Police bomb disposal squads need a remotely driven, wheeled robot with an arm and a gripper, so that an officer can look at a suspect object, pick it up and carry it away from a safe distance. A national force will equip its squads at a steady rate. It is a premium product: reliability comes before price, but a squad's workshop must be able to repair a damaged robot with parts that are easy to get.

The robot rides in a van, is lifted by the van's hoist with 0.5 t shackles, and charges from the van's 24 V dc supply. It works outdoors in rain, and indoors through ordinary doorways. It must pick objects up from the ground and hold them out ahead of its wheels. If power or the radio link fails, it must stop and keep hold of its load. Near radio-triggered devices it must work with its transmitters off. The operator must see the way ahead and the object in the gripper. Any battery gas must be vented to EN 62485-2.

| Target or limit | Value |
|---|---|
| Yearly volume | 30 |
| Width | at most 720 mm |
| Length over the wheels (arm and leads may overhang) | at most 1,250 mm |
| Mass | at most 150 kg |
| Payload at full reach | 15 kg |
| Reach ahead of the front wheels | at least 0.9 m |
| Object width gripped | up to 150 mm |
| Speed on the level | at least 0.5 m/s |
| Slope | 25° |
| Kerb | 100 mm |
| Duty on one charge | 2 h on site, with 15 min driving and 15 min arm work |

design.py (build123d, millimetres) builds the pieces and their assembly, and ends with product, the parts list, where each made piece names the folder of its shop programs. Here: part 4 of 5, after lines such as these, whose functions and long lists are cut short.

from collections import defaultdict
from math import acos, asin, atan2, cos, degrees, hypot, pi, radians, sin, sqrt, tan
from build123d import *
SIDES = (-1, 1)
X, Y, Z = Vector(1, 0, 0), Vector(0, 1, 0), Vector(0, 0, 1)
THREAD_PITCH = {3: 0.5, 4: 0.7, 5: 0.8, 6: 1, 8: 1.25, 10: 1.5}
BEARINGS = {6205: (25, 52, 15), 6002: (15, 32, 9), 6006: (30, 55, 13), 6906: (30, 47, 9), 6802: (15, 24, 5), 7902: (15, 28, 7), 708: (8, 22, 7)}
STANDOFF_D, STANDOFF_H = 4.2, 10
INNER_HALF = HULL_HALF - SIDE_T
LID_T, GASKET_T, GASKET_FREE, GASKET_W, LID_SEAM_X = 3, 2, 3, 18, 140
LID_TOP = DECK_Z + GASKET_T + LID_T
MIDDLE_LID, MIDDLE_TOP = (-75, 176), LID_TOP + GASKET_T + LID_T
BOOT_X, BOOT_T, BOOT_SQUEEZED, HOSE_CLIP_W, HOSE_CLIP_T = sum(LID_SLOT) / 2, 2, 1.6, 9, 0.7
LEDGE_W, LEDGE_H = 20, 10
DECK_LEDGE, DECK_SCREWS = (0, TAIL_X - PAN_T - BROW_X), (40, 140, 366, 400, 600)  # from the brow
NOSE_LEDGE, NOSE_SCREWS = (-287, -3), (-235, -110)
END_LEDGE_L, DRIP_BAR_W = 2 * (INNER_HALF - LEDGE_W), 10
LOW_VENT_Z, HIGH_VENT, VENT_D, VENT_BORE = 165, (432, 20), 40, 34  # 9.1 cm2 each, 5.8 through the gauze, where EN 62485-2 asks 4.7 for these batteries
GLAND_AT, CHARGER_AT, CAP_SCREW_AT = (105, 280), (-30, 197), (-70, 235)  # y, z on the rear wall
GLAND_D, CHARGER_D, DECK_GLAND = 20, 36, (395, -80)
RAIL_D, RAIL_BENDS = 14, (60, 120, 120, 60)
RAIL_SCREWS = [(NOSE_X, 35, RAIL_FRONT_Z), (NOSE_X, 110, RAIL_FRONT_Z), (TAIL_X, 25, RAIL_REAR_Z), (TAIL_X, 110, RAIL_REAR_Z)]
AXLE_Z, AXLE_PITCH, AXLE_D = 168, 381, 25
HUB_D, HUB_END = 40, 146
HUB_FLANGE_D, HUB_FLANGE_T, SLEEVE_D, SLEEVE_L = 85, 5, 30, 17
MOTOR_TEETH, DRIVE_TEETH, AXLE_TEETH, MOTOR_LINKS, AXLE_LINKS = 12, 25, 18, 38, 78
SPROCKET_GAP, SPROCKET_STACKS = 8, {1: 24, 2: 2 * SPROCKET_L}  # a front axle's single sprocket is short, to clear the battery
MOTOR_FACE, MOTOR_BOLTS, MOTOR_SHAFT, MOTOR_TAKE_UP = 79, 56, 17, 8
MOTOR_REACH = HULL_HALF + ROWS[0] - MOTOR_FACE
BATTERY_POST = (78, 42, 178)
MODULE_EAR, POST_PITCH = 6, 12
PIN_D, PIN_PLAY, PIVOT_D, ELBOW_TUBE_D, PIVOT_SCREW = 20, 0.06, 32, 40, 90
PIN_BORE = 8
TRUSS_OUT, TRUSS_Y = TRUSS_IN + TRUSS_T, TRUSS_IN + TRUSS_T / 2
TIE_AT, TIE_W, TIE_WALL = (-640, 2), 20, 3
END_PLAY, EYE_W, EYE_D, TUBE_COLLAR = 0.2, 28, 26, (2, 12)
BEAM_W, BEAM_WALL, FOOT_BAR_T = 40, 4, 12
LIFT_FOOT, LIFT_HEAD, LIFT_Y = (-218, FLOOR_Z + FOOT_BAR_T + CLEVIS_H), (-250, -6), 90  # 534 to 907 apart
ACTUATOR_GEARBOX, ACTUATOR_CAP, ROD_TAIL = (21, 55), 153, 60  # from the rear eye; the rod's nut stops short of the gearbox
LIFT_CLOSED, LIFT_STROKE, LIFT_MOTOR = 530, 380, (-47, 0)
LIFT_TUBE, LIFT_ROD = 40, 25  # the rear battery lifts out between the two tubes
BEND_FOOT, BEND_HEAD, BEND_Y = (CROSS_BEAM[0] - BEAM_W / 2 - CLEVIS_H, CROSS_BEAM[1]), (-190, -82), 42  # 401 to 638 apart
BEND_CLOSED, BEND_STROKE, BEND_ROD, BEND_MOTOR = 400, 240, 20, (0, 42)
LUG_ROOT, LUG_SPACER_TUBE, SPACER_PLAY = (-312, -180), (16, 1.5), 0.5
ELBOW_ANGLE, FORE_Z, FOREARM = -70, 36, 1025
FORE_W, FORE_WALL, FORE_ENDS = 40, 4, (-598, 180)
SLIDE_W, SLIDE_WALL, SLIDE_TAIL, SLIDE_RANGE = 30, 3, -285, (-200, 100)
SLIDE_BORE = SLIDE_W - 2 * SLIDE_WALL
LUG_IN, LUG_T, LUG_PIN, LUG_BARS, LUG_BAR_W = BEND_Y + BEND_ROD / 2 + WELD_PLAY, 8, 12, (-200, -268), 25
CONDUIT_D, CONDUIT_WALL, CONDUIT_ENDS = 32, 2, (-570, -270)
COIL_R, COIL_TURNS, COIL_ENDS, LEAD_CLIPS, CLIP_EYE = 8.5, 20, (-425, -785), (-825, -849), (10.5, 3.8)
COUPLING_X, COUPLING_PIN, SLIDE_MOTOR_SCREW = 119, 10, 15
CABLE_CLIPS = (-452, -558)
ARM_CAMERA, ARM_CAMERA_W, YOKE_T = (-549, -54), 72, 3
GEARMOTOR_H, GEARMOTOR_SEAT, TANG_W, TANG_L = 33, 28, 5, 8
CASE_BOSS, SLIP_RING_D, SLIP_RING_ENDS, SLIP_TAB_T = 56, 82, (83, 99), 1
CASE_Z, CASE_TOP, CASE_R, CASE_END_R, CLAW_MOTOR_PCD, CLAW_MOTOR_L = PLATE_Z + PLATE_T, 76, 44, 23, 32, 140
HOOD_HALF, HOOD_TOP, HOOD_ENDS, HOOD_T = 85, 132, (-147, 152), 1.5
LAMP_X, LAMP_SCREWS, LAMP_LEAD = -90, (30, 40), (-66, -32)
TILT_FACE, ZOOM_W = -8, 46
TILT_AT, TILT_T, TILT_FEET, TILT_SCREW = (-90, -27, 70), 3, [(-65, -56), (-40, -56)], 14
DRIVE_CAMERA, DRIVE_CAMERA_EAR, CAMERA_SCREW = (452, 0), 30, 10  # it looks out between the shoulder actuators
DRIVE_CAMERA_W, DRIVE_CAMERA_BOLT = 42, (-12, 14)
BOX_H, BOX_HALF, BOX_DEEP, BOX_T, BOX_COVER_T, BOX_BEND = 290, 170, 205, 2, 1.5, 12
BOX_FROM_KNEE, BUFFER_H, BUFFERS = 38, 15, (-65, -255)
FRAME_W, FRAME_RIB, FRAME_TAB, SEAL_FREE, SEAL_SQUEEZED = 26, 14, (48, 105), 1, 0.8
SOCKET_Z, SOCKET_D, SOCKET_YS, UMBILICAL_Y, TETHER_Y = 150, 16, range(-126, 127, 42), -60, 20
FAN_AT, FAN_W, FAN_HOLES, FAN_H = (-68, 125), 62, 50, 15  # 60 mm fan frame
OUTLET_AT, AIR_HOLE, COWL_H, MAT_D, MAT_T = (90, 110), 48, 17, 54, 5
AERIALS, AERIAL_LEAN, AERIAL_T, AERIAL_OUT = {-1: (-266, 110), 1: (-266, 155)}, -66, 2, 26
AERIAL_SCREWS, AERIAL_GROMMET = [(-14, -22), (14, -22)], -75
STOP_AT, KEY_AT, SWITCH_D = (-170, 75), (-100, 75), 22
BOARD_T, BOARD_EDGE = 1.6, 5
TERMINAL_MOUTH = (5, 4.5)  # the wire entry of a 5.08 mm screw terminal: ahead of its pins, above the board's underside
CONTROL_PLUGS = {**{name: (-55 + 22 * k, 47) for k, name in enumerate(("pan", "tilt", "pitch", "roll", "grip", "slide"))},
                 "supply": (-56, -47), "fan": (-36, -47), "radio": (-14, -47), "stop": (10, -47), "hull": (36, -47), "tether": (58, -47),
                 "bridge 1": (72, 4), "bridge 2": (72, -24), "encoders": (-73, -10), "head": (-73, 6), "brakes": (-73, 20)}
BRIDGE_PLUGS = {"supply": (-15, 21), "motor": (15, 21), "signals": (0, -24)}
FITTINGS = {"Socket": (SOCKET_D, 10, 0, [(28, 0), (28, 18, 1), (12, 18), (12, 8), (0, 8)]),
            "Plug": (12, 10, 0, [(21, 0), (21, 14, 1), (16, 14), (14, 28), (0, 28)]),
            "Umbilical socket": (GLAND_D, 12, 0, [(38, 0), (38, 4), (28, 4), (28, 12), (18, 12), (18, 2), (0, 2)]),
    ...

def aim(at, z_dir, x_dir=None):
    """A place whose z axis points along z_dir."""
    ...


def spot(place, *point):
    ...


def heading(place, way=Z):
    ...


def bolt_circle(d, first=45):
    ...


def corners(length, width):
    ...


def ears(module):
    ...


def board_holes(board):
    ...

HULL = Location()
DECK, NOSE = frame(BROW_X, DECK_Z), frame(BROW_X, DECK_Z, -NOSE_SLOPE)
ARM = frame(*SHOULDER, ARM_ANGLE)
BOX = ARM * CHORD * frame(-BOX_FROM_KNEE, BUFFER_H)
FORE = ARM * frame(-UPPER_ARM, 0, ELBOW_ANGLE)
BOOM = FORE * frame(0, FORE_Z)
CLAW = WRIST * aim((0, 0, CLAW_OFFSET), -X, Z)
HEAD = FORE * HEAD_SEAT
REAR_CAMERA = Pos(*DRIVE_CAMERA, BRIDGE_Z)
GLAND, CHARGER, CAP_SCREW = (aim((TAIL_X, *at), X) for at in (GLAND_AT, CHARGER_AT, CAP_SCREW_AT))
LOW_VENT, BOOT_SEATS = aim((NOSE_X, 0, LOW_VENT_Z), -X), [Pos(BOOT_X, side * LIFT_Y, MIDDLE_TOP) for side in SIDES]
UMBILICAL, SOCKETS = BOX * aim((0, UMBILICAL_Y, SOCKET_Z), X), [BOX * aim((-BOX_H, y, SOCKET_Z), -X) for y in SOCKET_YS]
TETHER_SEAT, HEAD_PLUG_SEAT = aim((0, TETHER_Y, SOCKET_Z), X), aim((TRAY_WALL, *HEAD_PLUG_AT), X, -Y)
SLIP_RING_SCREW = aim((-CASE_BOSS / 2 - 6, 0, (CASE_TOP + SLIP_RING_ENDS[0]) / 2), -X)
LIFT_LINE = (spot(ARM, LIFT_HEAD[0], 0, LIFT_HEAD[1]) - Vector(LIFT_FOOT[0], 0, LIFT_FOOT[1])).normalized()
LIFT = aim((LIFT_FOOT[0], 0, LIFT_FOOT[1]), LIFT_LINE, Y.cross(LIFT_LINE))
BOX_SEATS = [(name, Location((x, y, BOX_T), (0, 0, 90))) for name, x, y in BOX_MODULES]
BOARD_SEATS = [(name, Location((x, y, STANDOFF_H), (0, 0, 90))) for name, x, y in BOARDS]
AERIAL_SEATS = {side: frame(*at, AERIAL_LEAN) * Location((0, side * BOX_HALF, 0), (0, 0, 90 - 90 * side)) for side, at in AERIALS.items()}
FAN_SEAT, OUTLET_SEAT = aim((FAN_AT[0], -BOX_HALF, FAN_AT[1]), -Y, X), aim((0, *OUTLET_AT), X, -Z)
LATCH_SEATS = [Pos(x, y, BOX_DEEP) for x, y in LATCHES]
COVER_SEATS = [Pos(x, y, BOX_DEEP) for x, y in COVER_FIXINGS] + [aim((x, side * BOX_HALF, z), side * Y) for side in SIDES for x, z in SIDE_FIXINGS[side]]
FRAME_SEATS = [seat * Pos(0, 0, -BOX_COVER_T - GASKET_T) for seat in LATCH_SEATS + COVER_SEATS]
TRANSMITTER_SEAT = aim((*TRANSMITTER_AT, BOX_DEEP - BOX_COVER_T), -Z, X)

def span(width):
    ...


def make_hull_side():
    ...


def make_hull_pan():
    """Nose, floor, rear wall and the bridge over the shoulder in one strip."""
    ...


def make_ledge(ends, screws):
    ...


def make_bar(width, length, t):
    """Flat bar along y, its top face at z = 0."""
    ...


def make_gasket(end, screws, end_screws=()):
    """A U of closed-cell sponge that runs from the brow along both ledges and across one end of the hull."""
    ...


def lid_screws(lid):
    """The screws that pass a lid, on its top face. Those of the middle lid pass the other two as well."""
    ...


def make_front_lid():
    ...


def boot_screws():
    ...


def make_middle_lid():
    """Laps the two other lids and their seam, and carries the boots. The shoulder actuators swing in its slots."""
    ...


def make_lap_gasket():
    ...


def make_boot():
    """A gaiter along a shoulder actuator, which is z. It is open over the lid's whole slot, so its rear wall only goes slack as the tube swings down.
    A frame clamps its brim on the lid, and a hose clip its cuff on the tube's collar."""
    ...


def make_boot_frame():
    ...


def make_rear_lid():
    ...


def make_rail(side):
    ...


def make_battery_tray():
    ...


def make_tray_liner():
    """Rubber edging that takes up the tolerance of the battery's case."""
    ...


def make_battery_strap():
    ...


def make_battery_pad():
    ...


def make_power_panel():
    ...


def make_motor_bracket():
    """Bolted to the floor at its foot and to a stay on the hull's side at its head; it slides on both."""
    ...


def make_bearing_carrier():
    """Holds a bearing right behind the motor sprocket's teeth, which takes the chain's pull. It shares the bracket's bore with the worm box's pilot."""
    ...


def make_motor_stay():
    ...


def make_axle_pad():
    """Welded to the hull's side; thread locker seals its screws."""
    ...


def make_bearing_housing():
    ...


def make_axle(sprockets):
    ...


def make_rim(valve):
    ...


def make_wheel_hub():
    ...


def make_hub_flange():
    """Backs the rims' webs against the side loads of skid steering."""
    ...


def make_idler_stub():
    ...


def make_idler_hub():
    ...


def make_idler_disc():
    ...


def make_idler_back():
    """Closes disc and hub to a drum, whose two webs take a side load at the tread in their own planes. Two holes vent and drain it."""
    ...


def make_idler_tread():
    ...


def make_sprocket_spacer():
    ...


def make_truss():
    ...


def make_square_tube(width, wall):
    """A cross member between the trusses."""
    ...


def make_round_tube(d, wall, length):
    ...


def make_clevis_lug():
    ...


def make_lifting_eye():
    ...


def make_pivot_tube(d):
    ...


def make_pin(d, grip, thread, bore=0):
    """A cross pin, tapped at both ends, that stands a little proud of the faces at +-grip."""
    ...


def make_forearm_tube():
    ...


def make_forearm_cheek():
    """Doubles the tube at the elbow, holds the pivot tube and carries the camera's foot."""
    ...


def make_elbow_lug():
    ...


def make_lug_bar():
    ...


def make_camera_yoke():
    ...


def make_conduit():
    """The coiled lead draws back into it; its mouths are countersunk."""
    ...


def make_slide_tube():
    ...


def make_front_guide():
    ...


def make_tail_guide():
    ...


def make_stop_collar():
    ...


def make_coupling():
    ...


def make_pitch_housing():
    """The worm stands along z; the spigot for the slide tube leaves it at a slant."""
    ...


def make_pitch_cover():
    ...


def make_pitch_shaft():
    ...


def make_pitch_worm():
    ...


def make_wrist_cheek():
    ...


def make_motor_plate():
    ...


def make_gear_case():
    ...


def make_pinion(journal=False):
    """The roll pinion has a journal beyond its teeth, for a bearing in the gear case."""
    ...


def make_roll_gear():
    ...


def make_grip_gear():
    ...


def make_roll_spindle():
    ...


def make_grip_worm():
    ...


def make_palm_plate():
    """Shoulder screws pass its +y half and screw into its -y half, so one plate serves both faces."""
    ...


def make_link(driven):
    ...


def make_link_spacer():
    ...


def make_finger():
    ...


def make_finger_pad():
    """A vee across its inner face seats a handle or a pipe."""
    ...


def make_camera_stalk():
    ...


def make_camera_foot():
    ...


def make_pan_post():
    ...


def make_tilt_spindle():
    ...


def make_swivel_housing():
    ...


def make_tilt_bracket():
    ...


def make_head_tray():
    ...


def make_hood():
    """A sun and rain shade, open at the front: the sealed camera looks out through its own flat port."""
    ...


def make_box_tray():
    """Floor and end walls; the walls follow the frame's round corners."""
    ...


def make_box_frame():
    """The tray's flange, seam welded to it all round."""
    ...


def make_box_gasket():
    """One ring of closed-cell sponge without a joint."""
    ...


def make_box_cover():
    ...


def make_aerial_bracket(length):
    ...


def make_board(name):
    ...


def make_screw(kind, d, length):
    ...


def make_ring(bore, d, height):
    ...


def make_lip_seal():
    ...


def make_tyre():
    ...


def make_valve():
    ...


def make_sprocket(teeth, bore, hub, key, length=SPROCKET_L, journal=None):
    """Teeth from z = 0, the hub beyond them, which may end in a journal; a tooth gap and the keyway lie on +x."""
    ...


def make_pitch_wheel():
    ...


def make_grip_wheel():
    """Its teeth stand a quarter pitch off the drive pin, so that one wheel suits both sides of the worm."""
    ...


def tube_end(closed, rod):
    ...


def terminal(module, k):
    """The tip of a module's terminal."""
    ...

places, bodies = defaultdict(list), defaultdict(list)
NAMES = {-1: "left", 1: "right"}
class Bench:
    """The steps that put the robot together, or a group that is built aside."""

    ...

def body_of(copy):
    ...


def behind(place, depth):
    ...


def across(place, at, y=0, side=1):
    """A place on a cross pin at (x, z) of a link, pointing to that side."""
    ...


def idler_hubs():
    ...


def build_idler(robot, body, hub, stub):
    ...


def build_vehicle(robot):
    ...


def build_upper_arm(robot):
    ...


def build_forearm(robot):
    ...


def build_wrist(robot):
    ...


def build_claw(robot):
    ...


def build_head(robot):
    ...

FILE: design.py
def build_box(robot):
    def bolted(screw, over, under, *spots):
        bench.fit(screw, body, *[place * Pos(0, 0, over) for place in spots])
        bench.fit("Lock nut M4", body, *[behind(place, under) for place in spots])

    def cowled(screw, under, place):
        bench.fit("Filter mat", body, place)
        bench.fit("Rain cowl", body, place)
        bolted(screw, COWL_H, under, *[place * Pos(p) for p in corners(FAN_HOLES, FAN_HOLES)])

    def sealed(piece, t, place):
        bench.fit(f"Panel seal M{FITTINGS[piece][0]}", body, place)
        return bench.fitting(piece, body, t + SEAL_SQUEEZED, place * Pos(0, 0, SEAL_SQUEEZED))

    body, bench = "upper arm", Bench("box tray")
    tray = bench.fit("Box tray", body, BOX)
    bench.fit("Clinch nut M4", body, *[behind(BOX * seat * Pos(p), BOX_T) for name, seat in BOX_SEATS for p in ears(name)], to=(tray, "press"))
    bench.fit("Standoff", body, *[BOX * seat * Pos(x, y, -STANDOFF_H) for name, seat in BOARD_SEATS for x, y in board_holes(name)], way=-heading(BOX), to=(tray, "press"))
    flange = Bench("box frame")
    rim = flange.fit("Box frame", body, BOX, to=(tray, "weld"))  # TIG, watertight, dressed flush
    flange.fit("Clinch nut M4", body, *[behind(BOX * seat, BOX_T) for seat in FRAME_SEATS], to=(rim, "press"))
    bench.take(flange, path=[heading(BOX, BOX_DEEP * Z)])
    cowled("Button screw M4x25", BOX_T, BOX * OUTLET_SEAT)
    for name, seat in BOARD_SEATS:
        bench.fit(name, body, BOX * seat)
        bench.fit("Button screw M3x6", body, *[BOX * seat * Pos(x, y, BOARD_T) for x, y in board_holes(name)])
    for name, seat in BOX_SEATS:
        to_window = Vector(-BOX_H / 2, BOX_HALF / 2, BOX_T) - seat.position
        bench.fit(name, body, BOX * seat, path=[heading(BOX, move) for move in (50 * Z, to_window, BOX_DEEP * Z)])
        bench.fit("Button screw M4x8", body, *[BOX * seat * Pos(x, y, 2) for x, y in ears(name)])
    for piece, place in [("Umbilical socket", UMBILICAL)] + [("Socket", place) for place in SOCKETS]:
        socket, plug = sealed(piece, BOX_T, place), piece.replace("Socket", "Plug").replace("socket", "plug")
        bench.fit(plug, body, place * Pos(0, 0, SEAL_SQUEEZED + max(p[1] for p in FITTINGS[piece][3])), to=(socket, "press"))
    sealed("Tether socket", BOX_T, BOX * TETHER_SEAT)
    bench.fit("Box gasket", body, BOX, path=[heading(BOX, BOX_DEEP * Z)], to=(rim, "glue"))
    feet = [BOX * Pos(x, side * TRUSS_Y) for x in BUFFERS for side in SIDES]
    robot.fit("Rubber mount", body, *[foot * Pos(0, 0, -BUFFER_H) for foot in feet])
    robot.take(bench, heading(BOX))
    robot.fit("Button screw M4x6", body, *[foot * Pos(0, 0, BOX_T) for foot in feet])

    bench = Bench("box cover")
    cover = bench.fit("Box cover", body, BOX)
    bench.fit("Fan", body, behind(BOX * FAN_SEAT, BOX_COVER_T))
    cowled("Fan screw", BOX_COVER_T + FAN_H, BOX * FAN_SEAT)
    for side, seat in AERIAL_SEATS.items():
        bench.fit(f"{NAMES[side].title()} aerial bracket", body, BOX * seat, way=side * Y)
        bolted("Button screw M4x12", AERIAL_T, BOX_COVER_T, *[BOX * seat * aim((x, 0, z), Y) for x, z in AERIAL_SCREWS])
        bench.fitting("Aerial", body, AERIAL_T, BOX * seat * Pos(0, AERIAL_OUT))
        bench.fit("Grommet 8", body, BOX * seat * aim((0, 0, AERIAL_GROMMET), Y), to=(cover, "snap"))
    bench.fit("Video transmitter", body, BOX * TRANSMITTER_SEAT)
    for p in ears("Video transmitter"):
        bench.fit("Button screw M4x12", body, behind(BOX * TRANSMITTER_SEAT * Pos(p), BOX_COVER_T))
        bench.fit("Lock nut M4", body, BOX * TRANSMITTER_SEAT * Pos(*p, 2))
    for piece, at in (("Stop button", STOP_AT), ("Key switch", KEY_AT)):
        sealed(piece, BOX_COVER_T, across(BOX, at, BOX_HALF))
    robot.take(bench, heading(BOX))  # its sides spring over the gasket, and their screws draw them in
    robot.fit("Thumb screw", body, *[BOX * seat for seat in LATCH_SEATS])
    robot.fit("Cover screw", body, *[BOX * seat for seat in COVER_SEATS])


def lay_deck(robot):
    robot.fit("Deck gasket", "hull", DECK, path=[Z, -80 * X, 200 * Z])
    robot.fit("Nose gasket", "hull", NOSE)
    bench = Bench("rear lid")
    bench.fit("Rear lid", "hull", HULL)
    bench.fitting("Deck gland", "hull", LID_T, Pos(*DECK_GLAND, LID_TOP))
    bench.fitting("Hull vent", "hull", LID_T, Pos(*HIGH_VENT, LID_TOP))
    robot.take(bench, path=[-75 * X, 200 * Z])
    robot.fit("Button screw M6x16", "hull", *[seat for seat in lid_screws("rear") if seat.position.X > MIDDLE_LID[1]])


def close_deck(robot):
    """The middle lid slides down the shoulder actuators; for a change of battery it slides up their rods."""
    robot.fit("Front lid", "hull", HULL, path=[3 * Z, -170 * X, 200 * Z])
    robot.fit("Button screw M6x16", "hull", *[seat for seat in lid_screws("front") if seat.position.X < MIDDLE_LID[0]])
    robot.fit("Lap gasket", "hull", HULL, path=[2 * Z, 500 * LIFT_LINE])
    bench = Bench("middle lid")
    bench.fit("Middle lid", "hull", HULL)
    bench.fit("Boot", "hull", *[LIFT * Pos(0, side * LIFT_Y) for side in SIDES])
    bench.fit("Boot frame", "hull", *[seat * Pos(0, 0, BOOT_SQUEEZED) for seat in BOOT_SEATS], path=[3 * Z, 30 * X + 150 * Z])
    bench.fit("Countersunk screw M4x10", "hull", *[behind(seat * Pos(p), LID_T) for seat in BOOT_SEATS for p in boot_screws()])
    robot.take(bench, path=[500 * LIFT_LINE])
    for n, side in enumerate(SIDES, 1):
        cuff = LIFT * Pos(0, side * LIFT_Y, tube_end(LIFT_CLOSED, LIFT_ROD) - TUBE_COLLAR[1] + 1)
        robot.fit("Hose clip", body_of(f"Shoulder actuator-{n}"), cuff * Rot(0, 0, 180), path=[500 * LIFT_LINE], to=(f"Shoulder actuator-{n}", "clamp"))
    robot.fit("Wing screw", "hull", *lid_screws("middle"))
    robot.fit("Drive camera", "hull", REAR_CAMERA)
    robot.fit("Button screw M4x8", "hull", *[REAR_CAMERA * Pos(0, side * DRIVE_CAMERA_EAR, 3) for side in SIDES])
    robot.fit("Button screw M6x12", "hull", *[across(REAR_CAMERA, DRIVE_CAMERA_BOLT, DRIVE_CAMERA_W / 2, side) for side in SIDES])


def close_vehicle(robot, wheels):
    for k, (body, hub) in enumerate(idler_hubs(), 1):
        build_idler(robot, body, hub, f"Idler stub-{k}")
    for side in SIDES:
        robot.fit(f"{NAMES[side].title()} rail", "hull", HULL, path=[side * 400 * Y])
        robot.fit("Button screw M5x25", "hull", *[aim((x, side * y, z), X * x) * Pos(0, 0, RAIL_D) for x, y, z in RAIL_SCREWS])
    for bench, hub in wheels:
        robot.take(bench, heading(hub))
        robot.screw_on("Hub washer", 2.5, "Hex screw M10x20", bench.name, hub * Pos(0, 0, HUB_END))


def build_robot():
    robot = Bench("robot")
    wheels = build_vehicle(robot)
    for stage in (lay_deck, build_upper_arm, build_forearm, build_wrist, build_claw, build_head):
        stage(robot)
    close_vehicle(robot, wheels)
    build_box(robot)
    return robot.steps


# ---------------------------------------------------------------- wiring

def lead(d, colour, start, end, *between):
    """A cable from one (body, outlet) to another, through runs of (body, frame, point, point, ...)."""
    stations = [(start[0], start[1].position), *[(body, spot(place, *p)) for body, place, *points in between for p in points], (end[0], end[1].position)]
    chords = [(b[1] - a[1]).normalized() for a, b in zip(stations, stations[1:])]
    ways = [heading(start[1]), *[(a + b).normalized() for a, b in zip(chords, chords[1:])], -heading(end[1])]
    return {"d": d, "finish": f"{colour} rubber", "through": [[body, at, way] for (body, at), way in zip(stations, ways)]}


def arch(d, colour, start, end, rise):
    """A short cable that bows between two outlets of one body."""
    crown = (spot(start[1], 0, 0, rise) + spot(end[1], 0, 0, rise)) / 2
    return lead(d, colour, start, end, (start[0], HULL, crown))


def outlet(piece, number, place=Location()):
    return body_of(f"{piece}-{number}"), places[piece][number - 1] * place


def post(module, k, number=1):
    return outlet(module, number, terminal(module, k))


def actuator_outlet(joint, number):
    return outlet(f"{joint} actuator", number, Pos(*{"Shoulder": LIFT_MOTOR, "Elbow": BEND_MOTOR}[joint], ACTUATOR_CAP))


def hull_wiring():
    """The long leads lie on the motor stays and are tied under the ledges, which leaves the way over the rear battery free."""
    run = lambda *points: ("hull", HULL, *points)
    x, y, top = BATTERY_POST
    plus, front_link = (outlet("Battery", 1, aim((side * x, y + 4, top - 8), Y)) for side in SIDES)
    minus, rear_link = (outlet("Battery", 2, Pos(side * x, y, top)) for side in SIDES)
    charger = [outlet("Charging socket", 1, aim((side * 6, 0, -FITTINGS["Charging socket"][1]), -Z)) for side in SIDES]
    left_way = lambda k: [(345, -96 - k, 321), (250, -98 - k, 321), (170, -118 - k, 316), (80, -122 - k, 316), (-30, -120 - k, 316), (-78 - k, -90, 324), (-82 - k, 0, 326)]
    leads = [lead(8, "red", plus, post("Breaker", 1), run((-212, 48, 266), (-165, 22, 258))),
             lead(8, "black", front_link, rear_link, run((-195, -44, 290), (-50, -43, 312), (165, 10, 312))),
             arch(8, "black", minus, post("Bus bar", 0), 55),
             arch(7, "red", post("Breaker", 0), post("Contactor", 2), 24),
             lead(3.5, "red", charger[0], post("Junction box", 2), run((425, -2, 203), (415, 0, 235), (410, -2, 280), (385, -70, 318), *left_way(0), (-120, 100, 318))),
             lead(3.5, "black", charger[1], post("Bus bar", 0), run((432, -2, 203), (422, 0, 235), (417, -2, 282), (390, -74, 318), *left_way(5)[:-1], (-40, -10, 290))),
             lead(12, "grey", ("hull", behind(GLAND, 12)), post("Junction box", 7), run((400, 105, 312), (340, 105, 324), (250, 107, 324), (170, 128, 312), (-25, 128, 308))),
             lead(4, "black", outlet("Drive camera", 1, aim((-118, 0, 2), -X - Z)), post("Junction box", 6),
                  run((298, -15, 425), (325, -42, 395), (372, -72, 392), (*DECK_GLAND, 368), (*DECK_GLAND, 345), (*DECK_GLAND, 330), (378, -98, 316), *left_way(10), (-85, 105, 316)))]
    for k, target in enumerate((post("Breaker", 0), post("Contactor", 1), post("Contactor", 0), post("Bus bar", 2))):
        start = post("Junction box", k + 2)
        leads.append(lead(3 if k == 1 else 7, "black" if k == 3 else "red", start, target, run((start[1].position.X, 105, 304), (start[1].position.X + 10, 42, 296))))
    for n, side in enumerate(SIDES, 1):
        beside = [(-50, side * 122, 298), (40, side * 128, 292), (190, side * 126, 288), (250, side * 107, 289), (330, side * 105, 289), (360, side * 74, 292), (330, side * 44, 294)]
        leads += [arch(7, "red", post("Contactor", 0), post("Drive controller", 4 if n == 1 else 0, n), 26),
                  arch(7, "black", post("Bus bar", 1), post("Drive controller", 3, n), 36),
                  lead(3, "grey", post("Junction box", 1), post("Drive controller", 1, n), run((-140, 100, 312 + 4 * n), (-200 + 75 * n, 10, 300))),
                  lead(9, "black", post("Drive controller", 2, n), outlet("Drive motor", n, aim((16, -side * 45, -36), X)),
                       run((-165 + 60 * n, side * 30, 284), (-88, side * 88, 308), *beside)),
                  lead(7, "black", actuator_outlet("Shoulder", n), post("Junction box", 0), run((-122, side * 80, 286), (-135, 96, 308), (-153, 118, 296)))]
    return leads


def box_wiring():
    run = lambda *points: ("upper arm", BOX, *points)
    control = lambda plug: outlet("Control board", 1, Pos(*CONTROL_PLUGS[plug], BOARD_T))
    bridge = lambda n, plug: outlet("Bridge board", n, Pos(*BRIDGE_PLUGS[plug], BOARD_T))
    inside = lambda piece, n=1, x=0: outlet(piece, n, aim((x, 0, -FITTINGS[piece][1]), -Z))
    umbilical = inside("Umbilical socket")
    rising = lambda k: [(x, POST_PITCH * (k - 1.5), z) for x, z in ((-52, 26), (-59, 43), (-64, 64))]
    fused = lambda k, target, *points: lead(8, "red", post("Fuse block", k), target, run(*rising(k), *points))
    leads = [lead(10, "red", umbilical, post("Fuse block", 0), run((-58, -40, 120), *rising(0)[::-1])),
             fused(1, control("supply"), (-110, -70, 80)), fused(2, bridge(1, "supply"), (-170, 45, 95)), fused(3, bridge(2, "supply"), (-130, 55, 75)),
             lead(4, "grey", umbilical, control("hull"), run((-110, -10, 110))),
             lead(8, "black", umbilical, bridge(1, "motor"), run((-130, 30, 135), (-225, 100, 80))),
             lead(3, "grey", umbilical, post("Video switch", 0), run((-110, 30, 90), (-130, 65, 35))),
             *[lead(3, "red", inside("Stop button", 1, 5 * side), control("stop"), run((-165 + 5 * side, 30, 70))) for side in SIDES],
             lead(3, "red", umbilical, inside("Key switch", 1, 5), run((-85, 60, 105))),
             lead(3, "red", inside("Key switch", 1, -5), control("supply"), run((-125, -40, 80))),
             lead(3, "grey", inside("Socket", 4), control("hull"), run((-200, -5, 115))),
             *[lead(3, "grey", inside("Socket", n), control("encoders"), run((-215, SOCKET_YS[n - 1] / 2 - 60, 115))) for n in (2, 6)],
             lead(3, "black", inside("Socket", 5), control("brakes"), run((-232, -60, 105))),
             lead(3, "grey", inside("Socket", 3), control("head"), run((-222, -90, 100))),
             lead(3, "red", post("Converter", 1), inside("Socket", 3), run((-140, 4, 50), (-210, -30, 135))),
             lead(3, "grey", inside("Tether socket"), control("tether"), run((-115, 12, 125))),
             lead(3, "grey", inside("Tether socket"), post("Video switch", 4), run((-100, 90, 110), (-134, 113, 40))),
             lead(3, "black", outlet("Fan", 1, Pos(2 - FAN_W / 2, 0, FAN_H)), control("fan"), run((-118, -125, 105))),
             lead(4, "red", inside("Key switch", 1, -5), post("Converter", 0), run((-122, 30, 62))),
             lead(3, "black", umbilical, post("Converter", 0), run((-105, -25, 95))),
             lead(3, "red", post("Converter", 1), post("Radio modem", 2), run((-134, 0, 22), (-134, -65, 22))),
             lead(3, "red", post("Converter", 1), post("Video switch", 0), run((-134, 22, 24), (-131, 60, 24))),
             arch(3, "grey", post("Radio modem", 1), control("radio"), 30),
             lead(3, "grey", control("radio"), post("Video switch", 5), run((-150, -52, 58), (-146, 60, 92), (-142, 125, 44))),
             lead(3, "grey", control("radio"), post("Video transmitter", 2), run((-160, -72, 70), (-170, -120, 140), (-186, -152, 172))),
             lead(4, "grey", post("Video switch", 4), post("Video transmitter", 0), run((-130, 112, 40), (-170, -100, 130), (-200, -150, 175))),
             lead(7, "black", inside("Socket", 4), bridge(2, "motor"), run((-215, 40, 105))),
             lead(7, "black", inside("Socket", 7), bridge(2, "motor"), run((-205, 100, 105)))]
    for n in (1, 2):
        leads.append(arch(4, "grey", control(f"bridge {n}"), bridge(n, "signals"), 34))
    for n, plugs in ((3, ("pan", "tilt")), (5, ("pitch", "roll", "grip")), (6, ("slide",))):
        leads += [lead(3.5, "black", inside("Socket", n), ("upper arm", control(plug)[1] * aim((0, *TERMINAL_MOUTH), Y)), run((-255, SOCKET_YS[n - 1], 125)),
                       ("upper arm", control(plug)[1], (0, 18, 50), (0, 18, 16))) for plug in plugs]
    for n in (1, 2, 3):
        leads.append(lead(3, "grey", inside("Socket", n), post("Video switch", n), run((-200, SOCKET_YS[n - 1] / 2 + 30, 120), (-133, 65 + POST_PITCH * n, 38))))
    for n, (side, radio) in enumerate(zip(SIDES, (post("Radio modem", 0), post("Video transmitter", 1))), 1):
        hole = ("upper arm", BOX * AERIAL_SEATS[side], (0, AERIAL_OUT, AERIAL_GROMMET + 20), (0, 8, AERIAL_GROMMET), (0, -10, AERIAL_GROMMET))
        leads.append(lead(3, "black", inside("Aerial", n), radio, hole, run((-160, -125, 40)) if side < 0 else run((-160, -110, 172), (-180, -148, 188))))
    return leads


def arm_wiring():
    arm, fore, slide, head = (lambda *points, body=body, place=place: (body, place, *points) for body, place in (("upper arm", ARM), ("forearm", FORE), ("slide", FORE), ("head", HEAD)))
    plug = lambda n: outlet("Plug", n, Pos(0, 0, 28))
    can = lambda piece, n=1: outlet(piece, n, aim((95, 0, GEARMOTOR_H / 2), X))
    axis = FORE_Z + (FORE_W + CONDUIT_D) / 2
    coil = [(COIL_ENDS[0] + (COIL_ENDS[1] - COIL_ENDS[0]) * k / (4 * COIL_TURNS), COIL_R * cos(k * pi / 2), axis + COIL_R * sin(k * pi / 2)) for k in range(4 * COIL_TURNS + 1)]
    anchored = [(x, CLIP_EYE[0], FORE_Z + SLIDE_W / 2 + CLIP_EYE[1]) for x in (LEAD_CLIPS[0] + 12, *LEAD_CLIPS, LEAD_CLIPS[1] - 8)]
    clipped = [(x - 12 * side, -FORE_W / 2 - 4, FORE_Z) for x in CABLE_CLIPS for side in SIDES]
    pan, tilt = can("Head motor", 2), can("Head motor", 1)
    wrist = {side: outlet("Pitch motor", 1, aim((25, side * 20, GEARMOTOR_H / 2), side * Y)) for side in SIDES}
    cap = lambda piece: outlet(piece, 1, aim((0, 0, -CLAW_MOTOR_L), -Z))
    head_socket = outlet("Head plug", 1, aim((0, 0, -FITTINGS["Head plug"][1]), -Z))
    leads = [lead(12, "grey", outlet("Umbilical plug", 1, Pos(0, 0, 130)), ("hull", GLAND * Pos(0, 0, -12)), ("hull", HULL, (650, -10, 455), (620, 170, 355), (600, 180, 295), (565, 118, 279), (520, *GLAND_AT))),
             lead(8, "grey", plug(1), outlet("Arm camera", 1, aim((108, 0, 4), X)), arm((-575, -140, 178), (-645, -184, 45)),
                  fore((-70, -160, -8), (-180, -42, 32), (-290, -27, 40), (-380, -28, 20), (-395, -12, -35))),
             lead(8, "grey", plug(3), outlet("Head plug", 1, aim((26, 0, 15), X)), arm((-520, -50, 205), (-520, -95, 120), (-480, -120, 45), (-540, -120, 5), (-615, -110, 62)), fore((85, -125, 5)),
                  head((165, -88, -25))),  # an unclipped loop that follows the head round
             lead(7, "grey", plug(4), actuator_outlet("Elbow", 1), arm((-560, -25, 185), (-600, -76, 70), (-570, -84, -55), (-490, -84, -72))),
             lead(7, "grey", plug(7), actuator_outlet("Elbow", 2), arm((-530, 122, 180), (-585, 115, 70), (-570, 90, -55), (-490, 84, -72))),
             lead(8, "grey", plug(6), ("forearm", BOOM * aim((FORE_ENDS[1] + 101, 17, 0), Y)),  # an unclipped loop that pays out as the elbow folds
                  arm((-495, 86, 222), (-515, 92, 175), (-505, 96, 120), (-530, 92, 82), (-575, 80, 100), (-598, 68, 165)), fore((258, 52, 18))),
             lead(6, "black", plug(5), wrist[1], arm((-560, 42, 170), (-640, 45, 75)), fore((20, 48, 40), (-170, 40, 66), (-235, 6, axis), (-275, 0, axis), (-410, 0, axis), *coil[:12]),
                  slide(*coil[12:], *anchored, (-885, 34, 66), (-905, 44, 92))),
             lead(5, "grey", plug(2), wrist[-1], arm((-570, -100, 160), (-660, -105, 60)),
                  fore((18, -85, 40), (-70, -52, 50), (-280, -26, 52), *clipped, (-592, -33, 33)),
                  slide((-750, -26, -35), (-865, -26, -35), (-920, -27, 20), (-912, -44, 84))),  # an unclipped loop that pays out as the slide extends
             lead(4, "black", cap("Roll motor"), ("wrist", CLAW * Rot(0, 0, 180) * SLIP_RING_SCREW),
                  ("wrist", CLAW, (16, -48, -108), (27, -42, -85), (27, -38, 25), (50, -10, 50), (50, 0, 72))),
             lead(4, "black", ("claw", CLAW * aim((SLIP_RING_D / 2, 0, SLIP_RING_ENDS[1] - 5), X)), outlet("Camera plug", 1, Pos(0, 0, 30))),
             lead(4, "black", head_socket, pan),
             lead(4, "black", head_socket, tilt, head((110, -45, 35), (60, -62, 68))),
             lead(4, "black", head_socket, outlet("Zoom camera", 1, aim((38, 0, 0), X)), head((115, -18, 40), (80, 40, 90), (10, 45, 105))),  # slack for the tilt
             lead(3, "black", head_socket, ("head", HEAD * aim((*LAMP_LEAD, HOOD_TOP), -Z)), head((118, -30, 60), (40, -20, 115), (-50, -32, 112)))]
    for side, piece in zip(SIDES, ("Roll motor", "Grip motor")):
        leads.append(lead(5, "black", can("Pitch motor"), cap(piece), slide((-832, side * 18, 63), (-835, side * 50, 75), (-890, side * 112, 130))))  # slack for the wrist's pitch
    return leads


# ---------------------------------------------------------------- parts list

SHEET, ALLOY, STRONG = "aluminium 5052-H32", "aluminium 6061-T6", "aluminium 7075-T6"
BLUE, WHITE, IVORY, BLACK = "#1478c8 paint", "#dfe6e2 paint", "#bdbdb4 paint", "black paint"
BARE, ANODISED, BLACKENED, RUBBER = "aluminium", "black anodised", "blackened steel", "black rubber"
SCREW_STANDARDS = {"Hex": "ISO4017", "Cap": "ISO4762", "Button": "ISO7380", "Countersunk": "ISO10642", "Set": "ISO4026"}
DRIVE_MOTOR = "worm gear motor 24 V 350 W, 40 : 1, 75 rpm, 34 N m, with spring-applied brake"
SHOULDER_ACTUATOR = "electric linear actuator 24 V 7 A, 2500 N, 22 mm/s, stroke 380, 530 closed, with wrap-spring load brake, end switches and potentiometer"
ELBOW_ACTUATOR = "electric linear actuator 24 V 6 A, 3500 N, 13 mm/s, stroke 240, 400 closed, with wrap-spring load brake, end switches and potentiometer"
SLIDE_MOTOR = "pancake worm gear motor 24 V 3.5 A, 400 rpm, 1.4 N m, with thrust bearing and multi-turn absolute encoder"
LEAD_SCREW = "lead screw Tr12x3 with bronze block nut, cross-drilled"
PITCH_MOTOR = "worm gear motor 24 V 2.5 A, 45 rpm, 4.5 N m, tang shaft, with multi-turn absolute encoder"
HEAD_MOTOR = "worm gear motor 24 V 0.5 A, 4 rpm, 3.5 N m, tang shaft, with end switches"
ROLL_MOTOR = "planetary gear motor 42 mm, 24 V 2 A, 20 rpm, 10 N m, keyed shaft, with spring-applied brake and multi-turn absolute encoder"
GRIP_MOTOR = "planetary gear motor 42 mm, 24 V 2.5 A, 110 rpm, 2.7 N m, keyed shaft, with spring-applied brake and multi-turn absolute encoder"
WORK_LAMP = "LED work lamp 12 V 10 W"
SLIP_RING = "through-bore slip ring, bore 56, 4 ways, 2 A"


def made(material, finish):
    return {"material": material, "finish": finish}


def bought(name, material=None, finish=None, grams=None, **more):
    return {"bought": name, **({"material": material, "finish": finish, "grams": grams} if material else {}), **more}


def female(d, depth, *mouths):
    return [{"male": False, "d": d, "pitch": THREAD_PITCH.get(d, 1.5), "from": mouth.position, "to": spot(mouth, 0, 0, -depth)} for mouth in mouths]


def male(d, length, below=0):
    return {"male": True, "d": d, "pitch": THREAD_PITCH.get(d, 1.5), "from": [0, 0, -below], "to": [0, 0, -below - length]}


def panel_thread(fitting):
    return [male(*FITTINGS[fitting][:2])]


PIECES = {
    "Hull pan": made(SHEET, BLUE),
    "Hull side": made(SHEET, BLUE),
    "Deck ledge": made(ALLOY, BLUE),
    "Nose ledge": made(ALLOY, BLUE),
    "Front ledge": made(ALLOY, BLUE),
    "Tail ledge": made(ALLOY, BLUE),
    "Drip bar": made(ALLOY, BLUE),
    "Foot bar": made(ALLOY, BLUE),
    "Motor stay": made(ALLOY, BLUE),
    "Lifting eye": made(SHEET, BLUE),
    "Deck gasket": made("foam", RUBBER),
    "Nose gasket": made("foam", RUBBER),
    "Lap gasket": made("foam", RUBBER),
    "Front lid": made(SHEET, BLUE),
    "Middle lid": made(SHEET, BLUE),
    "Rear lid": made(SHEET, BLUE),
    "Left rail": made(ALLOY, WHITE),
    "Right rail": made(ALLOY, WHITE),
    "Battery tray": made(SHEET, BARE),
    "Tray liner": made("rubber EPDM", RUBBER),
    "Battery strap": made(SHEET, BARE),
    "Battery pad": made("foam", RUBBER),
    "Boot": made("rubber CR", RUBBER),
    "Boot frame": made(ALLOY, ANODISED),
    "Power panel": made(SHEET, BARE),
    "Motor bracket": made(SHEET, BARE),
    "Bearing carrier": made(ALLOY, BARE),
    "Axle pad": made(ALLOY, BLUE),
    "Bearing housing": made(ALLOY, BARE),
    "Axle": made("steel C45", BLACKENED),
    "Front axle": made("steel C45", BLACKENED),
    "Sprocket spacer": made("steel C45", BLACKENED),
    "Wheel hub": made("mild steel S235", IVORY),
    "Hub flange": made("mild steel S235", IVORY),
    "Outer rim": made("steel DC01", IVORY),
    "Inner rim": made("steel DC01", IVORY),
    "Idler stub": made("steel C45", BLACKENED),
    "Idler hub": made(ALLOY, BARE),
    "Idler disc": made(SHEET, BARE),
    "Idler back": made(SHEET, BARE),
    "Idler tread": made("rubber NR", RUBBER),
    "Truss": made(ALLOY, BLACK),
    "Arm tie": made(ALLOY, BLACK),
    "Cross beam": made(ALLOY, BLACK),
    "Clevis lug": made(ALLOY, BLACK),
    "Hull lug": {**made(ALLOY, BLUE), "folder": "clevis_lug"},
    "Pivot tube": made(ALLOY, BLUE),
    "Elbow tube": made(ALLOY, BLACK),
    "Cross pin": made("alloy steel 42CrMo4", BLACKENED),
    "Lug pin": made("alloy steel 42CrMo4", BLACKENED),
    "Lug spacer": made(ALLOY, ANODISED),
    "Forearm tube": made(ALLOY, BLACK),
    "Forearm cheek": made(ALLOY, BLACK),
    "Lug bar": made(ALLOY, BLACK),
    "Elbow lug": made(ALLOY, BLACK),
    "Camera yoke": made(SHEET, BLACK),
    "Conduit": made(ALLOY, BLACK),
    "Slide tube": made(ALLOY, ANODISED),
    "Front guide": made("acetal (POM)", "black plastic"),
    "Tail guide": made("acetal (POM)", "black plastic"),
    "Stop collar": made("steel C45", BLACKENED),
    "Coupling": made("steel C45", BLACKENED),
    "Pitch housing": made(ALLOY, ANODISED),
    "Pitch cover": made(ALLOY, ANODISED),
    "Pitch shaft": made("alloy steel 42CrMo4", BLACKENED),
    "Pitch worm": made("alloy steel 42CrMo4", BLACKENED),
    "Wrist cheek": made(STRONG, ANODISED),
    "Motor plate": made(STRONG, ANODISED),
    "Gear case": made(ALLOY, ANODISED),
    "Pinion": made("steel C45", BLACKENED),
    "Roll pinion": made("steel C45", BLACKENED),
    "Roll gear": made("steel C45", BLACKENED),
    "Grip gear": made("steel C45", BLACKENED),
    "Roll spindle": made(STRONG, ANODISED),
    "Grip worm": made("alloy steel 42CrMo4", BLACKENED),
    "Palm plate": made(STRONG, ANODISED),
    "Drive link": made(STRONG, ANODISED),
    "Guide link": made(STRONG, ANODISED),
    "Link spacer": made(ALLOY, ANODISED),
    "Finger": made(STRONG, ANODISED),
    "Finger pad": made("rubber NR", RUBBER),
    "Camera stalk": made(SHEET, ANODISED),
    "Camera foot": made(ALLOY, ANODISED),
    "Pan post": made("steel C45", BLACKENED),
    "Tilt spindle": made("steel C45", BLACKENED),
    "Swivel housing": made(ALLOY, BARE),
    "Tilt bracket": made(SHEET, ANODISED),
    "Head tray": made(SHEET, BLUE),
    "Hood": made(SHEET, BLUE),
    "Box tray": made(SHEET, WHITE),
    "Box frame": made(SHEET, WHITE),
    "Box gasket": made("foam", RUBBER),
    "Box cover": made(SHEET, WHITE),
    "Left aerial bracket": made(SHEET, WHITE),
    "Right aerial bracket": made(SHEET, WHITE),
    "Control board": made("FR4", "green"),
    "Bridge board": made("FR4", "green"),
    "Tyre": bought("tubeless tyre 13x5.00-6, stud tread, 118 wide on its rim, 130 kg", "rubber NR", RUBBER, 1500),
    "Valve": bought("snap-in tyre valve for an 8 mm hole", "rubber", RUBBER, 8),
    "Lip seal": bought("radial shaft seal DIN 3760 A 30 x 52 x 7", "rubber NBR", RUBBER, 15),
    "Seal sleeve": bought("hardened and ground inner ring IR 25 x 30 x 17", "bearing steel 100Cr6", "steel", 28),
    "Axle sprocket": bought("sprocket 08B-1, 18 teeth, bore 25, keyway 8", "steel C45", "steel", 380),
    "Front sprocket": bought("sprocket 08B-1, 18 teeth, bore 25, keyway 8, 24 long", "steel C45", "steel", 335),
    "Drive sprocket": bought("sprocket 08B-1, 25 teeth, bore 25, keyway 8", "steel C45", "steel", 600),
    "Motor sprocket": bought("sprocket 08B-1, 12 teeth, bore 17, keyway 5, hub finished to 30 k5", "steel C45", "steel", 155),
    "Axle chain": bought("roller chain 08B-1, simplex, 78 pitches", "steel", "grey steel", 690),
    "Motor chain": bought("roller chain 08B-1, simplex, 38 pitches", "steel", "grey steel", 340),
    "Pitch wheel": bought("throated worm wheel DIN 3975, module 2, 26 teeth, one start, right hand, CuSn12Ni, bore 15, two keyways", "bronze", "bronze", 255),
    "Grip wheel": bought("throated worm wheel DIN 3975, module 2, 18 teeth, one start, right hand, CuSn12Ni, bore 6, pin hole 4", "bronze", "bronze", 110),
    "Drive motor": bought(DRIVE_MOTOR, "aluminium and steel", "dark grey paint", 4200, threads=female(8, 14, *map(Pos, corners(MOTOR_BOLTS, MOTOR_BOLTS)))),
    "Drive motor shaft": bought(DRIVE_MOTOR, "steel", "steel", 150, threads=female(6, 14, Pos(0, 0, MOTOR_REACH))),
    "Battery": bought("sealed lead-acid battery 12 V 35 Ah, size U1", "ABS", "dark grey plastic", 10500),
    "Drive controller": bought("brushed motor controller 24 V 40 A, 80 A peak, with brake output", "aluminium", "dark grey paint", 280),
    "Breaker": bought("circuit breaker 48 V dc 100 A", "aluminium", "dark grey paint", 130),
    "Contactor": bought("dc contactor 100 A, coil 24 V 0.3 A", "aluminium", "dark grey paint", 260),
    "Bus bar": bought("negative bus bar 150 A with cover", "aluminium", "dark grey paint", 90),
    "Junction box": bought("covered terminal block, 8 ways, 40 A, with blade fuses", "aluminium", "dark grey paint", 110),
    "Fuse block": bought("blade fuse block, 3 x 15 A, with negative bar", "PA6", "black plastic", 60),
    "Radio modem": bought("radio modem 12 V 5 W", "aluminium", "dark grey paint", 160),
    "Converter": bought("dc converter 24 V to 12 V 5 A, fused", "aluminium", "dark grey paint", 130),
    "Video switch": bought("four-way video switch 12 V 2 W, with two select inputs", "aluminium", "dark grey paint", 90),
    "Video transmitter": bought("video transmitter 12 V 4 W, with mute input", "aluminium", "dark grey paint", 50),
    "Shoulder actuator": bought(SHOULDER_ACTUATOR, "aluminium and zinc", BLACK, 2150),
    "Shoulder rod": bought(SHOULDER_ACTUATOR, "stainless steel", "stainless steel", 860),
    "Elbow actuator": bought(ELBOW_ACTUATOR, "aluminium and zinc", BARE, 1130),
    "Elbow rod": bought(ELBOW_ACTUATOR, "stainless steel", "stainless steel", 460),
    "Pivot bush": bought("flanged sintered bush 20 x 26 x 20, flange 32 x 3", "sintered bronze", "bronze", 35),
    "Worm bush": bought("flanged composite bush 10 x 12 x 7, flange 18", "steel and PTFE", "bronze", 3),
    "Slide motor": bought(SLIDE_MOTOR, "steel", "#a39868 paint", 1250, threads=female(5, 9, *[aim((-SLIDE_MOTOR_SCREW, 0, side * 15.85), side * Z) for side in SIDES])),
    "Slide motor shaft": bought(SLIDE_MOTOR, "steel", "steel", 60),
    "Slide motor plug": bought(SLIDE_MOTOR, "PA6", "#c23a52 plastic", 20),
    "Lead screw": bought(LEAD_SCREW, "steel", "steel", 400),
    "Lead nut": bought(LEAD_SCREW, "bronze", "bronze", 110, threads=female(4, 6, *[aim((0, side * SLIDE_BORE / 2, 0), side * Y) for side in SIDES])),
    "Pitch motor": bought(PITCH_MOTOR, "zinc alloy", "zinc alloy", 390),
    "Pitch motor shaft": bought(PITCH_MOTOR, "steel", "steel", 18),
    "Head motor": bought(HEAD_MOTOR, "zinc alloy", "zinc alloy", 390),
    "Head motor shaft": bought(HEAD_MOTOR, "steel", "steel", 18),
    "Roll motor": bought(ROLL_MOTOR, "steel and zinc", BLACK, 690, threads=female(4, 9, *map(Pos, bolt_circle(CLAW_MOTOR_PCD)))),
    "Roll motor shaft": bought(ROLL_MOTOR, "steel C45", "steel", 12),
    "Grip motor": bought(GRIP_MOTOR, "steel and zinc", BLACK, 690, threads=female(4, 9, *map(Pos, bolt_circle(CLAW_MOTOR_PCD)))),
    "Grip motor shaft": bought(GRIP_MOTOR, "steel C45", "steel", 12),
    "Drive camera": bought("driving camera 12 V 2 W with foot", "aluminium", BLACK, 260, threads=female(6, 15, *[across(HULL, DRIVE_CAMERA_BOLT, DRIVE_CAMERA_W / 2, side) for side in SIDES])),
    "Arm camera": bought("aiming camera 12 V 4 W", "aluminium", "dark grey paint", 480, threads=female(8, 12, *[aim((0, side * ARM_CAMERA_W / 2, 0), side * Y) for side in SIDES])),

    "Claw camera": bought("miniature wedge camera 12 V 1 W, 120 degree lens at 55 degrees to its case", "aluminium", BLACK, 70, threads=female(3, 6, *[aim((0, side * CAMERA_SCREW, 0), -Z) for side in SIDES])),
    "Zoom camera": bought("sealed zoom camera 12 V 4 W, IP66, flat port, serial control", "aluminium", BLACK, 220, threads=female(3, 7, *[aim((side * TILT_SCREW, -ZOOM_W / 2, 0), -Y) for side in SIDES])),
    "Lamp": bought(WORK_LAMP, "aluminium", BLACK, 280, threads=female(4, 9, *[aim((x, y, 0), -Z) for x, y in corners(*LAMP_SCREWS)])),
    "Lamp lens": bought(WORK_LAMP, "PC", "white plastic", 20),
    "Slip ring": bought(SLIP_RING, "aluminium", BLACK, 95),
    "Slip ring sleeve": bought(SLIP_RING, "aluminium", BLACK, 55, threads=female(4, 6, SLIP_RING_SCREW)),
    "Fan": bought("fan 60 x 15, 24 V 2 W, with guard", "PBT", "black plastic", 45),
    "Rain cowl": bought("rain cowl with filter holder, 60 mm frame", "ASA", "black plastic", 28),
    "Filter mat": bought("open-cell filter mat 54 x 5", "foam", RUBBER, 0.4),
    "Hull vent": bought("mushroom vent M40 x 1.5, bore 34, with stainless gauze, 1 mm openings, 0.25 mm wire", "PA6", "black plastic", 28, threads=panel_thread("Hull vent")),
    "Socket": bought("circular panel socket M16, 12 poles, 15 A, IP67", "PA6", "black plastic", 14, threads=panel_thread("Socket")),
    "Plug": bought("circular cable plug M16, 12 poles, 15 A, IP67", "zinc alloy", "nickel", 20),
    "Umbilical socket": bought("circular panel socket M20, 4 x 40 A and 10 signals", "aluminium", BLACK, 30, threads=panel_thread("Umbilical socket")),
    "Umbilical plug": bought("circular cable plug M20, 4 x 40 A and 10 signals, with boot", "aluminium", "dark grey paint", 90),
    "Gland": bought("cable gland M20 x 1.5, cable 7 to 13 mm, brass, IP68", "brass", "nickel", 40, threads=panel_thread("Gland")),
    "Deck gland": bought("cable gland M12 x 1.5, cable 3 to 6.5 mm, brass, IP68", "brass", "nickel", 14, threads=panel_thread("Deck gland")),
    "Tether socket": bought("circular panel socket M16, 6 poles, with cap", "aluminium", BLACK, 25, threads=panel_thread("Tether socket")),
    "Head plug": bought("angled circular plug with its panel socket M16, 12 poles", "zinc alloy", "nickel", 55, threads=panel_thread("Head plug")),
    "Camera plug": bought("circular cable plug M8, 4 poles", "zinc alloy", "nickel", 10),
    "Charging socket": bought("charging socket M36, 24 V 15 A, fused, with cap", "PA6", "#12365c plastic", 50, threads=panel_thread("Charging socket")),
    "Stop button": bought("emergency stop button 22 mm, 40 mm head, twist release, 2 NC", "PA6", "red plastic", 60, threads=panel_thread("Stop button")),
    "Key switch": bought("key switch 22 mm, 1 NO", "zinc alloy", "chrome", 70, threads=panel_thread("Key switch")),
    "Aerial": bought("whip aerial with M10 foot", "PA6", "black plastic", 35, threads=panel_thread("Aerial")),
    "Panel nut M10": bought("panel nut M10 x 1.5", "brass", "nickel", 3, threads=female(10, 4, Pos(0, 0, 4))),
    "Panel nut M12": bought("panel nut M12 x 1.5", "brass", "nickel", 3, threads=female(12, 4, Pos(0, 0, 4))),
    "Panel nut M16": bought("panel nut M16 x 1.5", "brass", "nickel", 5, threads=female(16, 4, Pos(0, 0, 4))),
    "Panel nut M20": bought("panel nut M20 x 1.5", "brass", "nickel", 6, threads=female(20, 4, Pos(0, 0, 4))),
    "Panel nut M22": bought("panel nut M22 x 1.5", "brass", "nickel", 9, threads=female(22, 4, Pos(0, 0, 4))),
    "Panel nut M36": bought("panel nut M36 x 1.5", "brass", "nickel", 15, threads=female(36, 4, Pos(0, 0, 4))),
    "Panel nut M40": bought("panel nut M40 x 1.5", "brass", "nickel", 19, threads=female(40, 4, Pos(0, 0, 4))),
    "Panel seal M16": bought("flat sealing washer 16 x 26 x 1", "rubber EPDM", RUBBER, 0.4),
    "Panel seal M20": bought("flat sealing washer 20 x 32 x 1", "rubber EPDM", RUBBER, 0.6),
    "Panel seal M22": bought("flat sealing washer 22 x 29 x 1", "rubber EPDM", RUBBER, 0.3),
    "Rubber mount": bought("rubber buffer mount 15 x 15 M4, stud 10 mm and tapped hole", "steel and rubber", RUBBER, 8, threads=[male(4, 10), *female(4, 6, Pos(0, 0, BUFFER_H))]),
    "Grommet 8": bought("sealing grommet for a 8 mm hole, 8 x 3, 1.5 mm panel", "rubber", RUBBER, 0.5),
    "Cable clip": bought("self-adhesive cable holder for 5 mm cable", "PA6", "#c23a52 plastic", 3),
    "P-clip": bought("P-clip for 6 mm cable, 12 wide, M6 hole", "steel", BLACKENED, 4),
    "Hose clip": bought("worm-drive hose clip DIN 3017 A 32-50 x 9", "stainless steel", "stainless steel", 20),
    "Wing screw": bought("wing screw DIN 316 M6 x 20", "steel", "zinc steel", 11, threads=[male(6, 20)]),
    "Clevis pin": bought("headed clevis pin 12 x 50 with circlip groove, grip 45", "steel C45", "zinc steel", 51),
    "Cover screw": {**bought("ISO7380 M4x10"), "finish": WHITE},
    "Fan screw": {**bought("ISO7380 M4x40"), "finish": "zinc steel"},
    "Thumb screw": bought("slotted panel screw M4 x 10, head 24, with sealing ring", "steel", "dark grey paint", 12, threads=[male(4, 10)]),
    "Circlip 25": bought("shaft circlip DIN 471 25 x 1.2, groove 23.9 x 1.3", "spring steel", BLACKENED, 2, flexible=True),
    "Circlip 15": bought("shaft circlip DIN 471 15 x 1, groove 14.3 x 1.1", "spring steel", BLACKENED, 1, flexible=True),
    "Circlip 12": bought("shaft circlip DIN 471 12 x 1, groove 11.5 x 1.1", "spring steel", BLACKENED, 0.6, flexible=True),
    "Key 8x7x50": bought("parallel key DIN 6885 A 8 x 7 x 50", "steel C45", "steel", 21),
    "Key 8x7x20": bought("parallel key DIN 6885 A 8 x 7 x 20", "steel C45", "steel", 8),
    "Key 5x5x20": bought("parallel key DIN 6885 A 5 x 5 x 20", "steel C45", "steel", 4),
    "Key 5x5x16": bought("parallel key DIN 6885 A 5 x 5 x 16", "steel C45", "steel", 3),
    "Bearing shim": bought("shim ring for a 22 mm outer ring, 1.2 thick", "steel", "steel", 1),
    "Spring pin": bought("spring pin ISO 8752 4 x 20", "spring steel", BLACKENED, 1.3),
    "Link dowel": bought("ISO2338 4x24"),
    "Roll dowel": bought("ISO2338 4x12"),
    "Case dowel": bought("ISO2338 3x10"),
    "Shoulder screw 6x25": bought("ground shoulder bolt 6 x 25 with M5 thread, 12.9", "steel", BLACKENED, 10, threads=[male(5, 9.5, 25)]),
    "Shoulder screw 6x30": bought("ground shoulder bolt 6 x 30 with M5 thread, 12.9", "steel", BLACKENED, 10, threads=[male(5, 9.5, 30)]),
    "Standoff": bought("STANDOFF M3x10"),
    "Clinch nut M4": bought("CLINCH M4"),
    "Clinch nut M5": bought("CLINCH M5"),
    "Clinch nut M6": bought("CLINCH M6"),
    "Lock nut M4": bought("ISO10511 M4"),
    "Lock nut M5": bought("ISO7040 M5"),
    "Lock nut M6": bought("ISO7040 M6"),
    "Jam nut M5": bought("ISO4035 M5"),
    "Washer M8": bought("ISO7089 M8"),
    "Washer M4x12": bought("large washer M4 x 12", "steel", "zinc steel", 1),
    "Washer M5x15": bought("large washer M5 x 15", "steel", "zinc steel", 1),
    "Washer M6x18": bought("large washer M6 x 18", "steel", "zinc steel", 3),
    "Washer M6x25": bought("large washer M6 x 25", "steel", "zinc steel", 5),
    "Washer M8x24": bought("large washer M8 x 24", "steel", "zinc steel", 6),
    "Washer M10x28": bought("large washer M10 x 28", "steel", "zinc steel", 17),
    "Hub washer": bought("large washer M10 x 35", "steel", BLACKENED, 17),
}


def entry(name):
    kind, size = name.split()[0], name.split()[-1]
    if name.startswith("Bearing 7"):
        number = int(name.split()[1])
        return bought(f"angular contact ball bearing {number} A, " + " x ".join(map(str, BEARINGS[number])), "steel", "steel", 10 if size == "outer" else 4)
    if name.startswith("Bearing 6906"):
        return bought("deep groove ball bearing 6906 2RS, 30 x 47 x 9", "steel", "steel", 30 if size == "outer" else 18)
    if name.startswith("Bearing 6006"):
        return bought("deep groove ball bearing 6006 2RS, 30 x 55 x 13", "steel", "steel", 75 if size == "outer" else 41)
    if name not in PIECES:
        return bought(f"BEARING {name.split()[1]}" if kind == "Bearing" else f"{SCREW_STANDARDS[kind]} {size}")
    return PIECES[name] if "bought" in PIECES[name] else {"folder": name.lower().replace(" ", "_"), **PIECES[name]}


def copies(name, piece):
    return [place * piece for place in places[name]]


def screws(kind, d, length):
    return copies(f"{kind} screw M{d}x{length}", make_screw(kind, d, length))


if __name__ == "__main__":
    order = build_robot()
    assembly = Compound(children=[
        *copies("Hull pan", make_hull_pan()),  # Hull pan
        *copies("Hull side", make_hull_side()),  # Hull side
        *copies("Deck ledge", make_ledge(DECK_LEDGE, DECK_SCREWS)),  # Deck ledge
        *copies("Nose ledge", make_ledge(NOSE_LEDGE, NOSE_SCREWS)),  # Nose ledge
        *copies("Front ledge", make_ledge(span(END_LEDGE_L), [0])),  # Front ledge
        *copies("Tail ledge", make_bar(LEDGE_W, END_LEDGE_L, LEDGE_H)),  # Tail ledge
        *copies("Drip bar", make_bar(DRIP_BAR_W, 2 * INNER_HALF, DRIP_BAR_W)),  # Drip bar
        *copies("Foot bar", make_bar(BEAM_W, 2 * INNER_HALF, FOOT_BAR_T)),  # Foot bar
        *copies("Motor stay", make_motor_stay()),  # Motor stay
        *copies("Lifting eye", make_lifting_eye()),  # Lifting eye
        *copies("Deck gasket", make_gasket(DECK_LEDGE[1], DECK_SCREWS)),  # Deck gasket
        *copies("Nose gasket", make_gasket(NOSE_LEDGE[0], NOSE_SCREWS, [0])),  # Nose gasket
        *copies("Lap gasket", make_lap_gasket()),  # Lap gasket
        *copies("Front lid", make_front_lid()),  # Front lid
        *copies("Middle lid", make_middle_lid()),  # Middle lid
        *copies("Rear lid", make_rear_lid()),  # Rear lid
        *copies("Left rail", make_rail(-1)),  # Left rail
        *copies("Right rail", make_rail(1)),  # Right rail
        *copies("Battery tray", make_battery_tray()),  # Battery tray
        *copies("Tray liner", make_tray_liner()),  # Tray liner
        *copies("Battery strap", make_battery_strap()),  # Battery strap
        *copies("Battery pad", make_battery_pad()),  # Battery pad
        *copies("Boot", make_boot()),  # Boot
        *copies("Boot frame", make_boot_frame()),  # Boot frame
        *copies("Power panel", make_power_panel()),  # Power panel
        *copies("Motor bracket", make_motor_bracket()),  # Motor bracket
        *copies("Bearing carrier", make_bearing_carrier()),  # Bearing carrier
        *copies("Axle pad", make_axle_pad()),  # Axle pad
        *copies("Bearing housing", make_bearing_housing()),  # Bearing housing
        *copies("Axle", make_axle(2)),  # Axle
        *copies("Front axle", make_axle(1)),  # Front axle
        *copies("Sprocket spacer", make_sprocket_spacer()),  # Sprocket spacer
        *copies("Wheel hub", make_wheel_hub()),  # Wheel hub
        *copies("Hub flange", make_hub_flange()),  # Hub flange
        *copies("Outer rim", make_rim(valve=True)),  # Outer rim
        *copies("Inner rim", make_rim(valve=False)),  # Inner rim
        *copies("Idler stub", make_idler_stub()),  # Idler stub
        *copies("Idler hub", make_idler_hub()),  # Idler hub
        *copies("Idler disc", make_idler_disc()),  # Idler disc
        *copies("Idler back", make_idler_back()),  # Idler back
        *copies("Idler tread", make_idler_tread()),  # Idler tread
        *copies("Truss", make_truss()),  # Truss
        *copies("Arm tie", make_square_tube(TIE_W, TIE_WALL)),  # Arm tie
        *copies("Cross beam", make_square_tube(BEAM_W, BEAM_WALL)),  # Cross beam
        *copies("Clevis lug", make_clevis_lug()),  # Clevis lug
        *copies("Hull lug", make_clevis_lug()),  # Hull lug
        *copies("Pivot tube", make_pivot_tube(PIVOT_D)),  # Pivot tube
        *copies("Elbow tube", make_pivot_tube(ELBOW_TUBE_D)),  # Elbow tube
        *copies("Cross pin", make_pin(PIN_D, TRUSS_OUT, 10, PIN_BORE)),  # Cross pin
        *copies("Lug pin", make_pin(LUG_PIN, LUG_IN + LUG_T, 6)),  # Lug pin
        *copies("Lug spacer", make_round_tube(*LUG_SPACER_TUBE, 2 * BEND_Y - BEND_ROD - SPACER_PLAY)),  # Lug spacer
        *copies("Forearm tube", make_forearm_tube()),  # Forearm tube
        *copies("Forearm cheek", make_forearm_cheek()),  # Forearm cheek
        *copies("Lug bar", make_lug_bar()),  # Lug bar
        *copies("Elbow lug", make_elbow_lug()),  # Elbow lug
        *copies("Camera yoke", make_camera_yoke()),  # Camera yoke
        *copies("Conduit", make_conduit()),  # Conduit
        *copies("Slide tube", make_slide_tube()),  # Slide tube
        *copies("Front guide", make_front_guide()),  # Front guide
        *copies("Tail guide", make_tail_guide()),  # Tail guide
        *copies("Stop collar", make_stop_collar()),  # Stop collar
        *copies("Coupling", make_coupling()),  # Coupling
        *copies("Pitch housing", make_pitch_housing()),  # Pitch housing
        *copies("Pitch cover", make_pitch_cover()),  # Pitch cover
        *copies("Pitch shaft", make_pitch_shaft()),  # Pitch shaft
        *copies("Pitch wheel", make_pitch_wheel()),  # Pitch wheel
        *copies("Pitch worm", make_pitch_worm()),  # Pitch worm
        *copies("Wrist cheek", make_wrist_cheek()),  # Wrist cheek
        *copies("Motor plate", make_motor_plate()),  # Motor plate
        *copies("Gear case", make_gear_case()),  # Gear case
        *copies("Pinion", make_pinion()),  # Pinion
        *copies("Roll pinion", make_pinion(journal=True)),  # Roll pinion
        *copies("Roll gear", make_roll_gear()),  # Roll gear
        *copies("Grip gear", make_grip_gear()),  # Grip gear
        *copies("Roll spindle", make_roll_spindle()),  # Roll spindle
        *copies("Grip worm", make_grip_worm()),  # Grip worm
        *copies("Grip wheel", make_grip_wheel()),  # Grip wheel
        *copies("Palm plate", make_palm_plate()),  # Palm plate
        *copies("Drive link", make_link(driven=True)),  # Drive link
        *copies("Guide link", make_link(driven=False)),  # Guide link
        *copies("Link spacer", make_link_spacer()),  # Link spacer
        *copies("Finger", make_finger()),  # Finger
        *copies("Finger pad", make_finger_pad()),  # Finger pad
        *copies("Camera stalk", make_camera_stalk()),  # Camera stalk
        *copies("Camera foot", make_camera_foot()),  # Camera foot
        *copies("Pan post", make_pan_post()),  # Pan post
        *copies("Tilt spindle", make_tilt_spindle()),  # Tilt spindle
        *copies("Swivel housing", make_swivel_housing()),  # Swivel housing
        *copies("Tilt bracket", make_tilt_bracket()),  # Tilt bracket
        *copies("Head tray", make_head_tray()),  # Head tray
        *copies("Hood", make_hood()),  # Hood
        *copies("Box tray", make_box_tray()),  # Box tray
        *copies("Box frame", make_box_frame()),  # Box frame
        *copies("Box gasket", make_box_gasket()),  # Box gasket
        *copies("Box cover", make_box_cover()),  # Box cover
        *copies("Left aerial bracket", make_aerial_bracket(130)),  # Left aerial bracket
        *copies("Right aerial bracket", make_aerial_bracket(44)),  # Right aerial bracket
        *copies("Control board", make_board("Control board")),  # Control board
        *copies("Bridge board", make_board("Bridge board")),  # Bridge board
        *copies("Tyre", make_tyre()),  # Tyre
        *copies("Valve", make_valve()),  # Valve
        *copies("Lip seal", make_lip_seal()),  # Lip seal
        *copies("Seal sleeve", make_ring(AXLE_D - 0.02, SLEEVE_D, SLEEVE_L)),  # Seal sleeve
        *copies("Axle sprocket", make_sprocket(AXLE_TEETH, AXLE_D, 50, 8)),  # Axle sprocket
        *copies("Front sprocket", make_sprocket(AXLE_TEETH, AXLE_D, 50, 8, SPROCKET_STACKS[1])),  # Front sprocket
        *copies("Drive sprocket", make_sprocket(DRIVE_TEETH, AXLE_D, 50, 8)),  # Drive sprocket
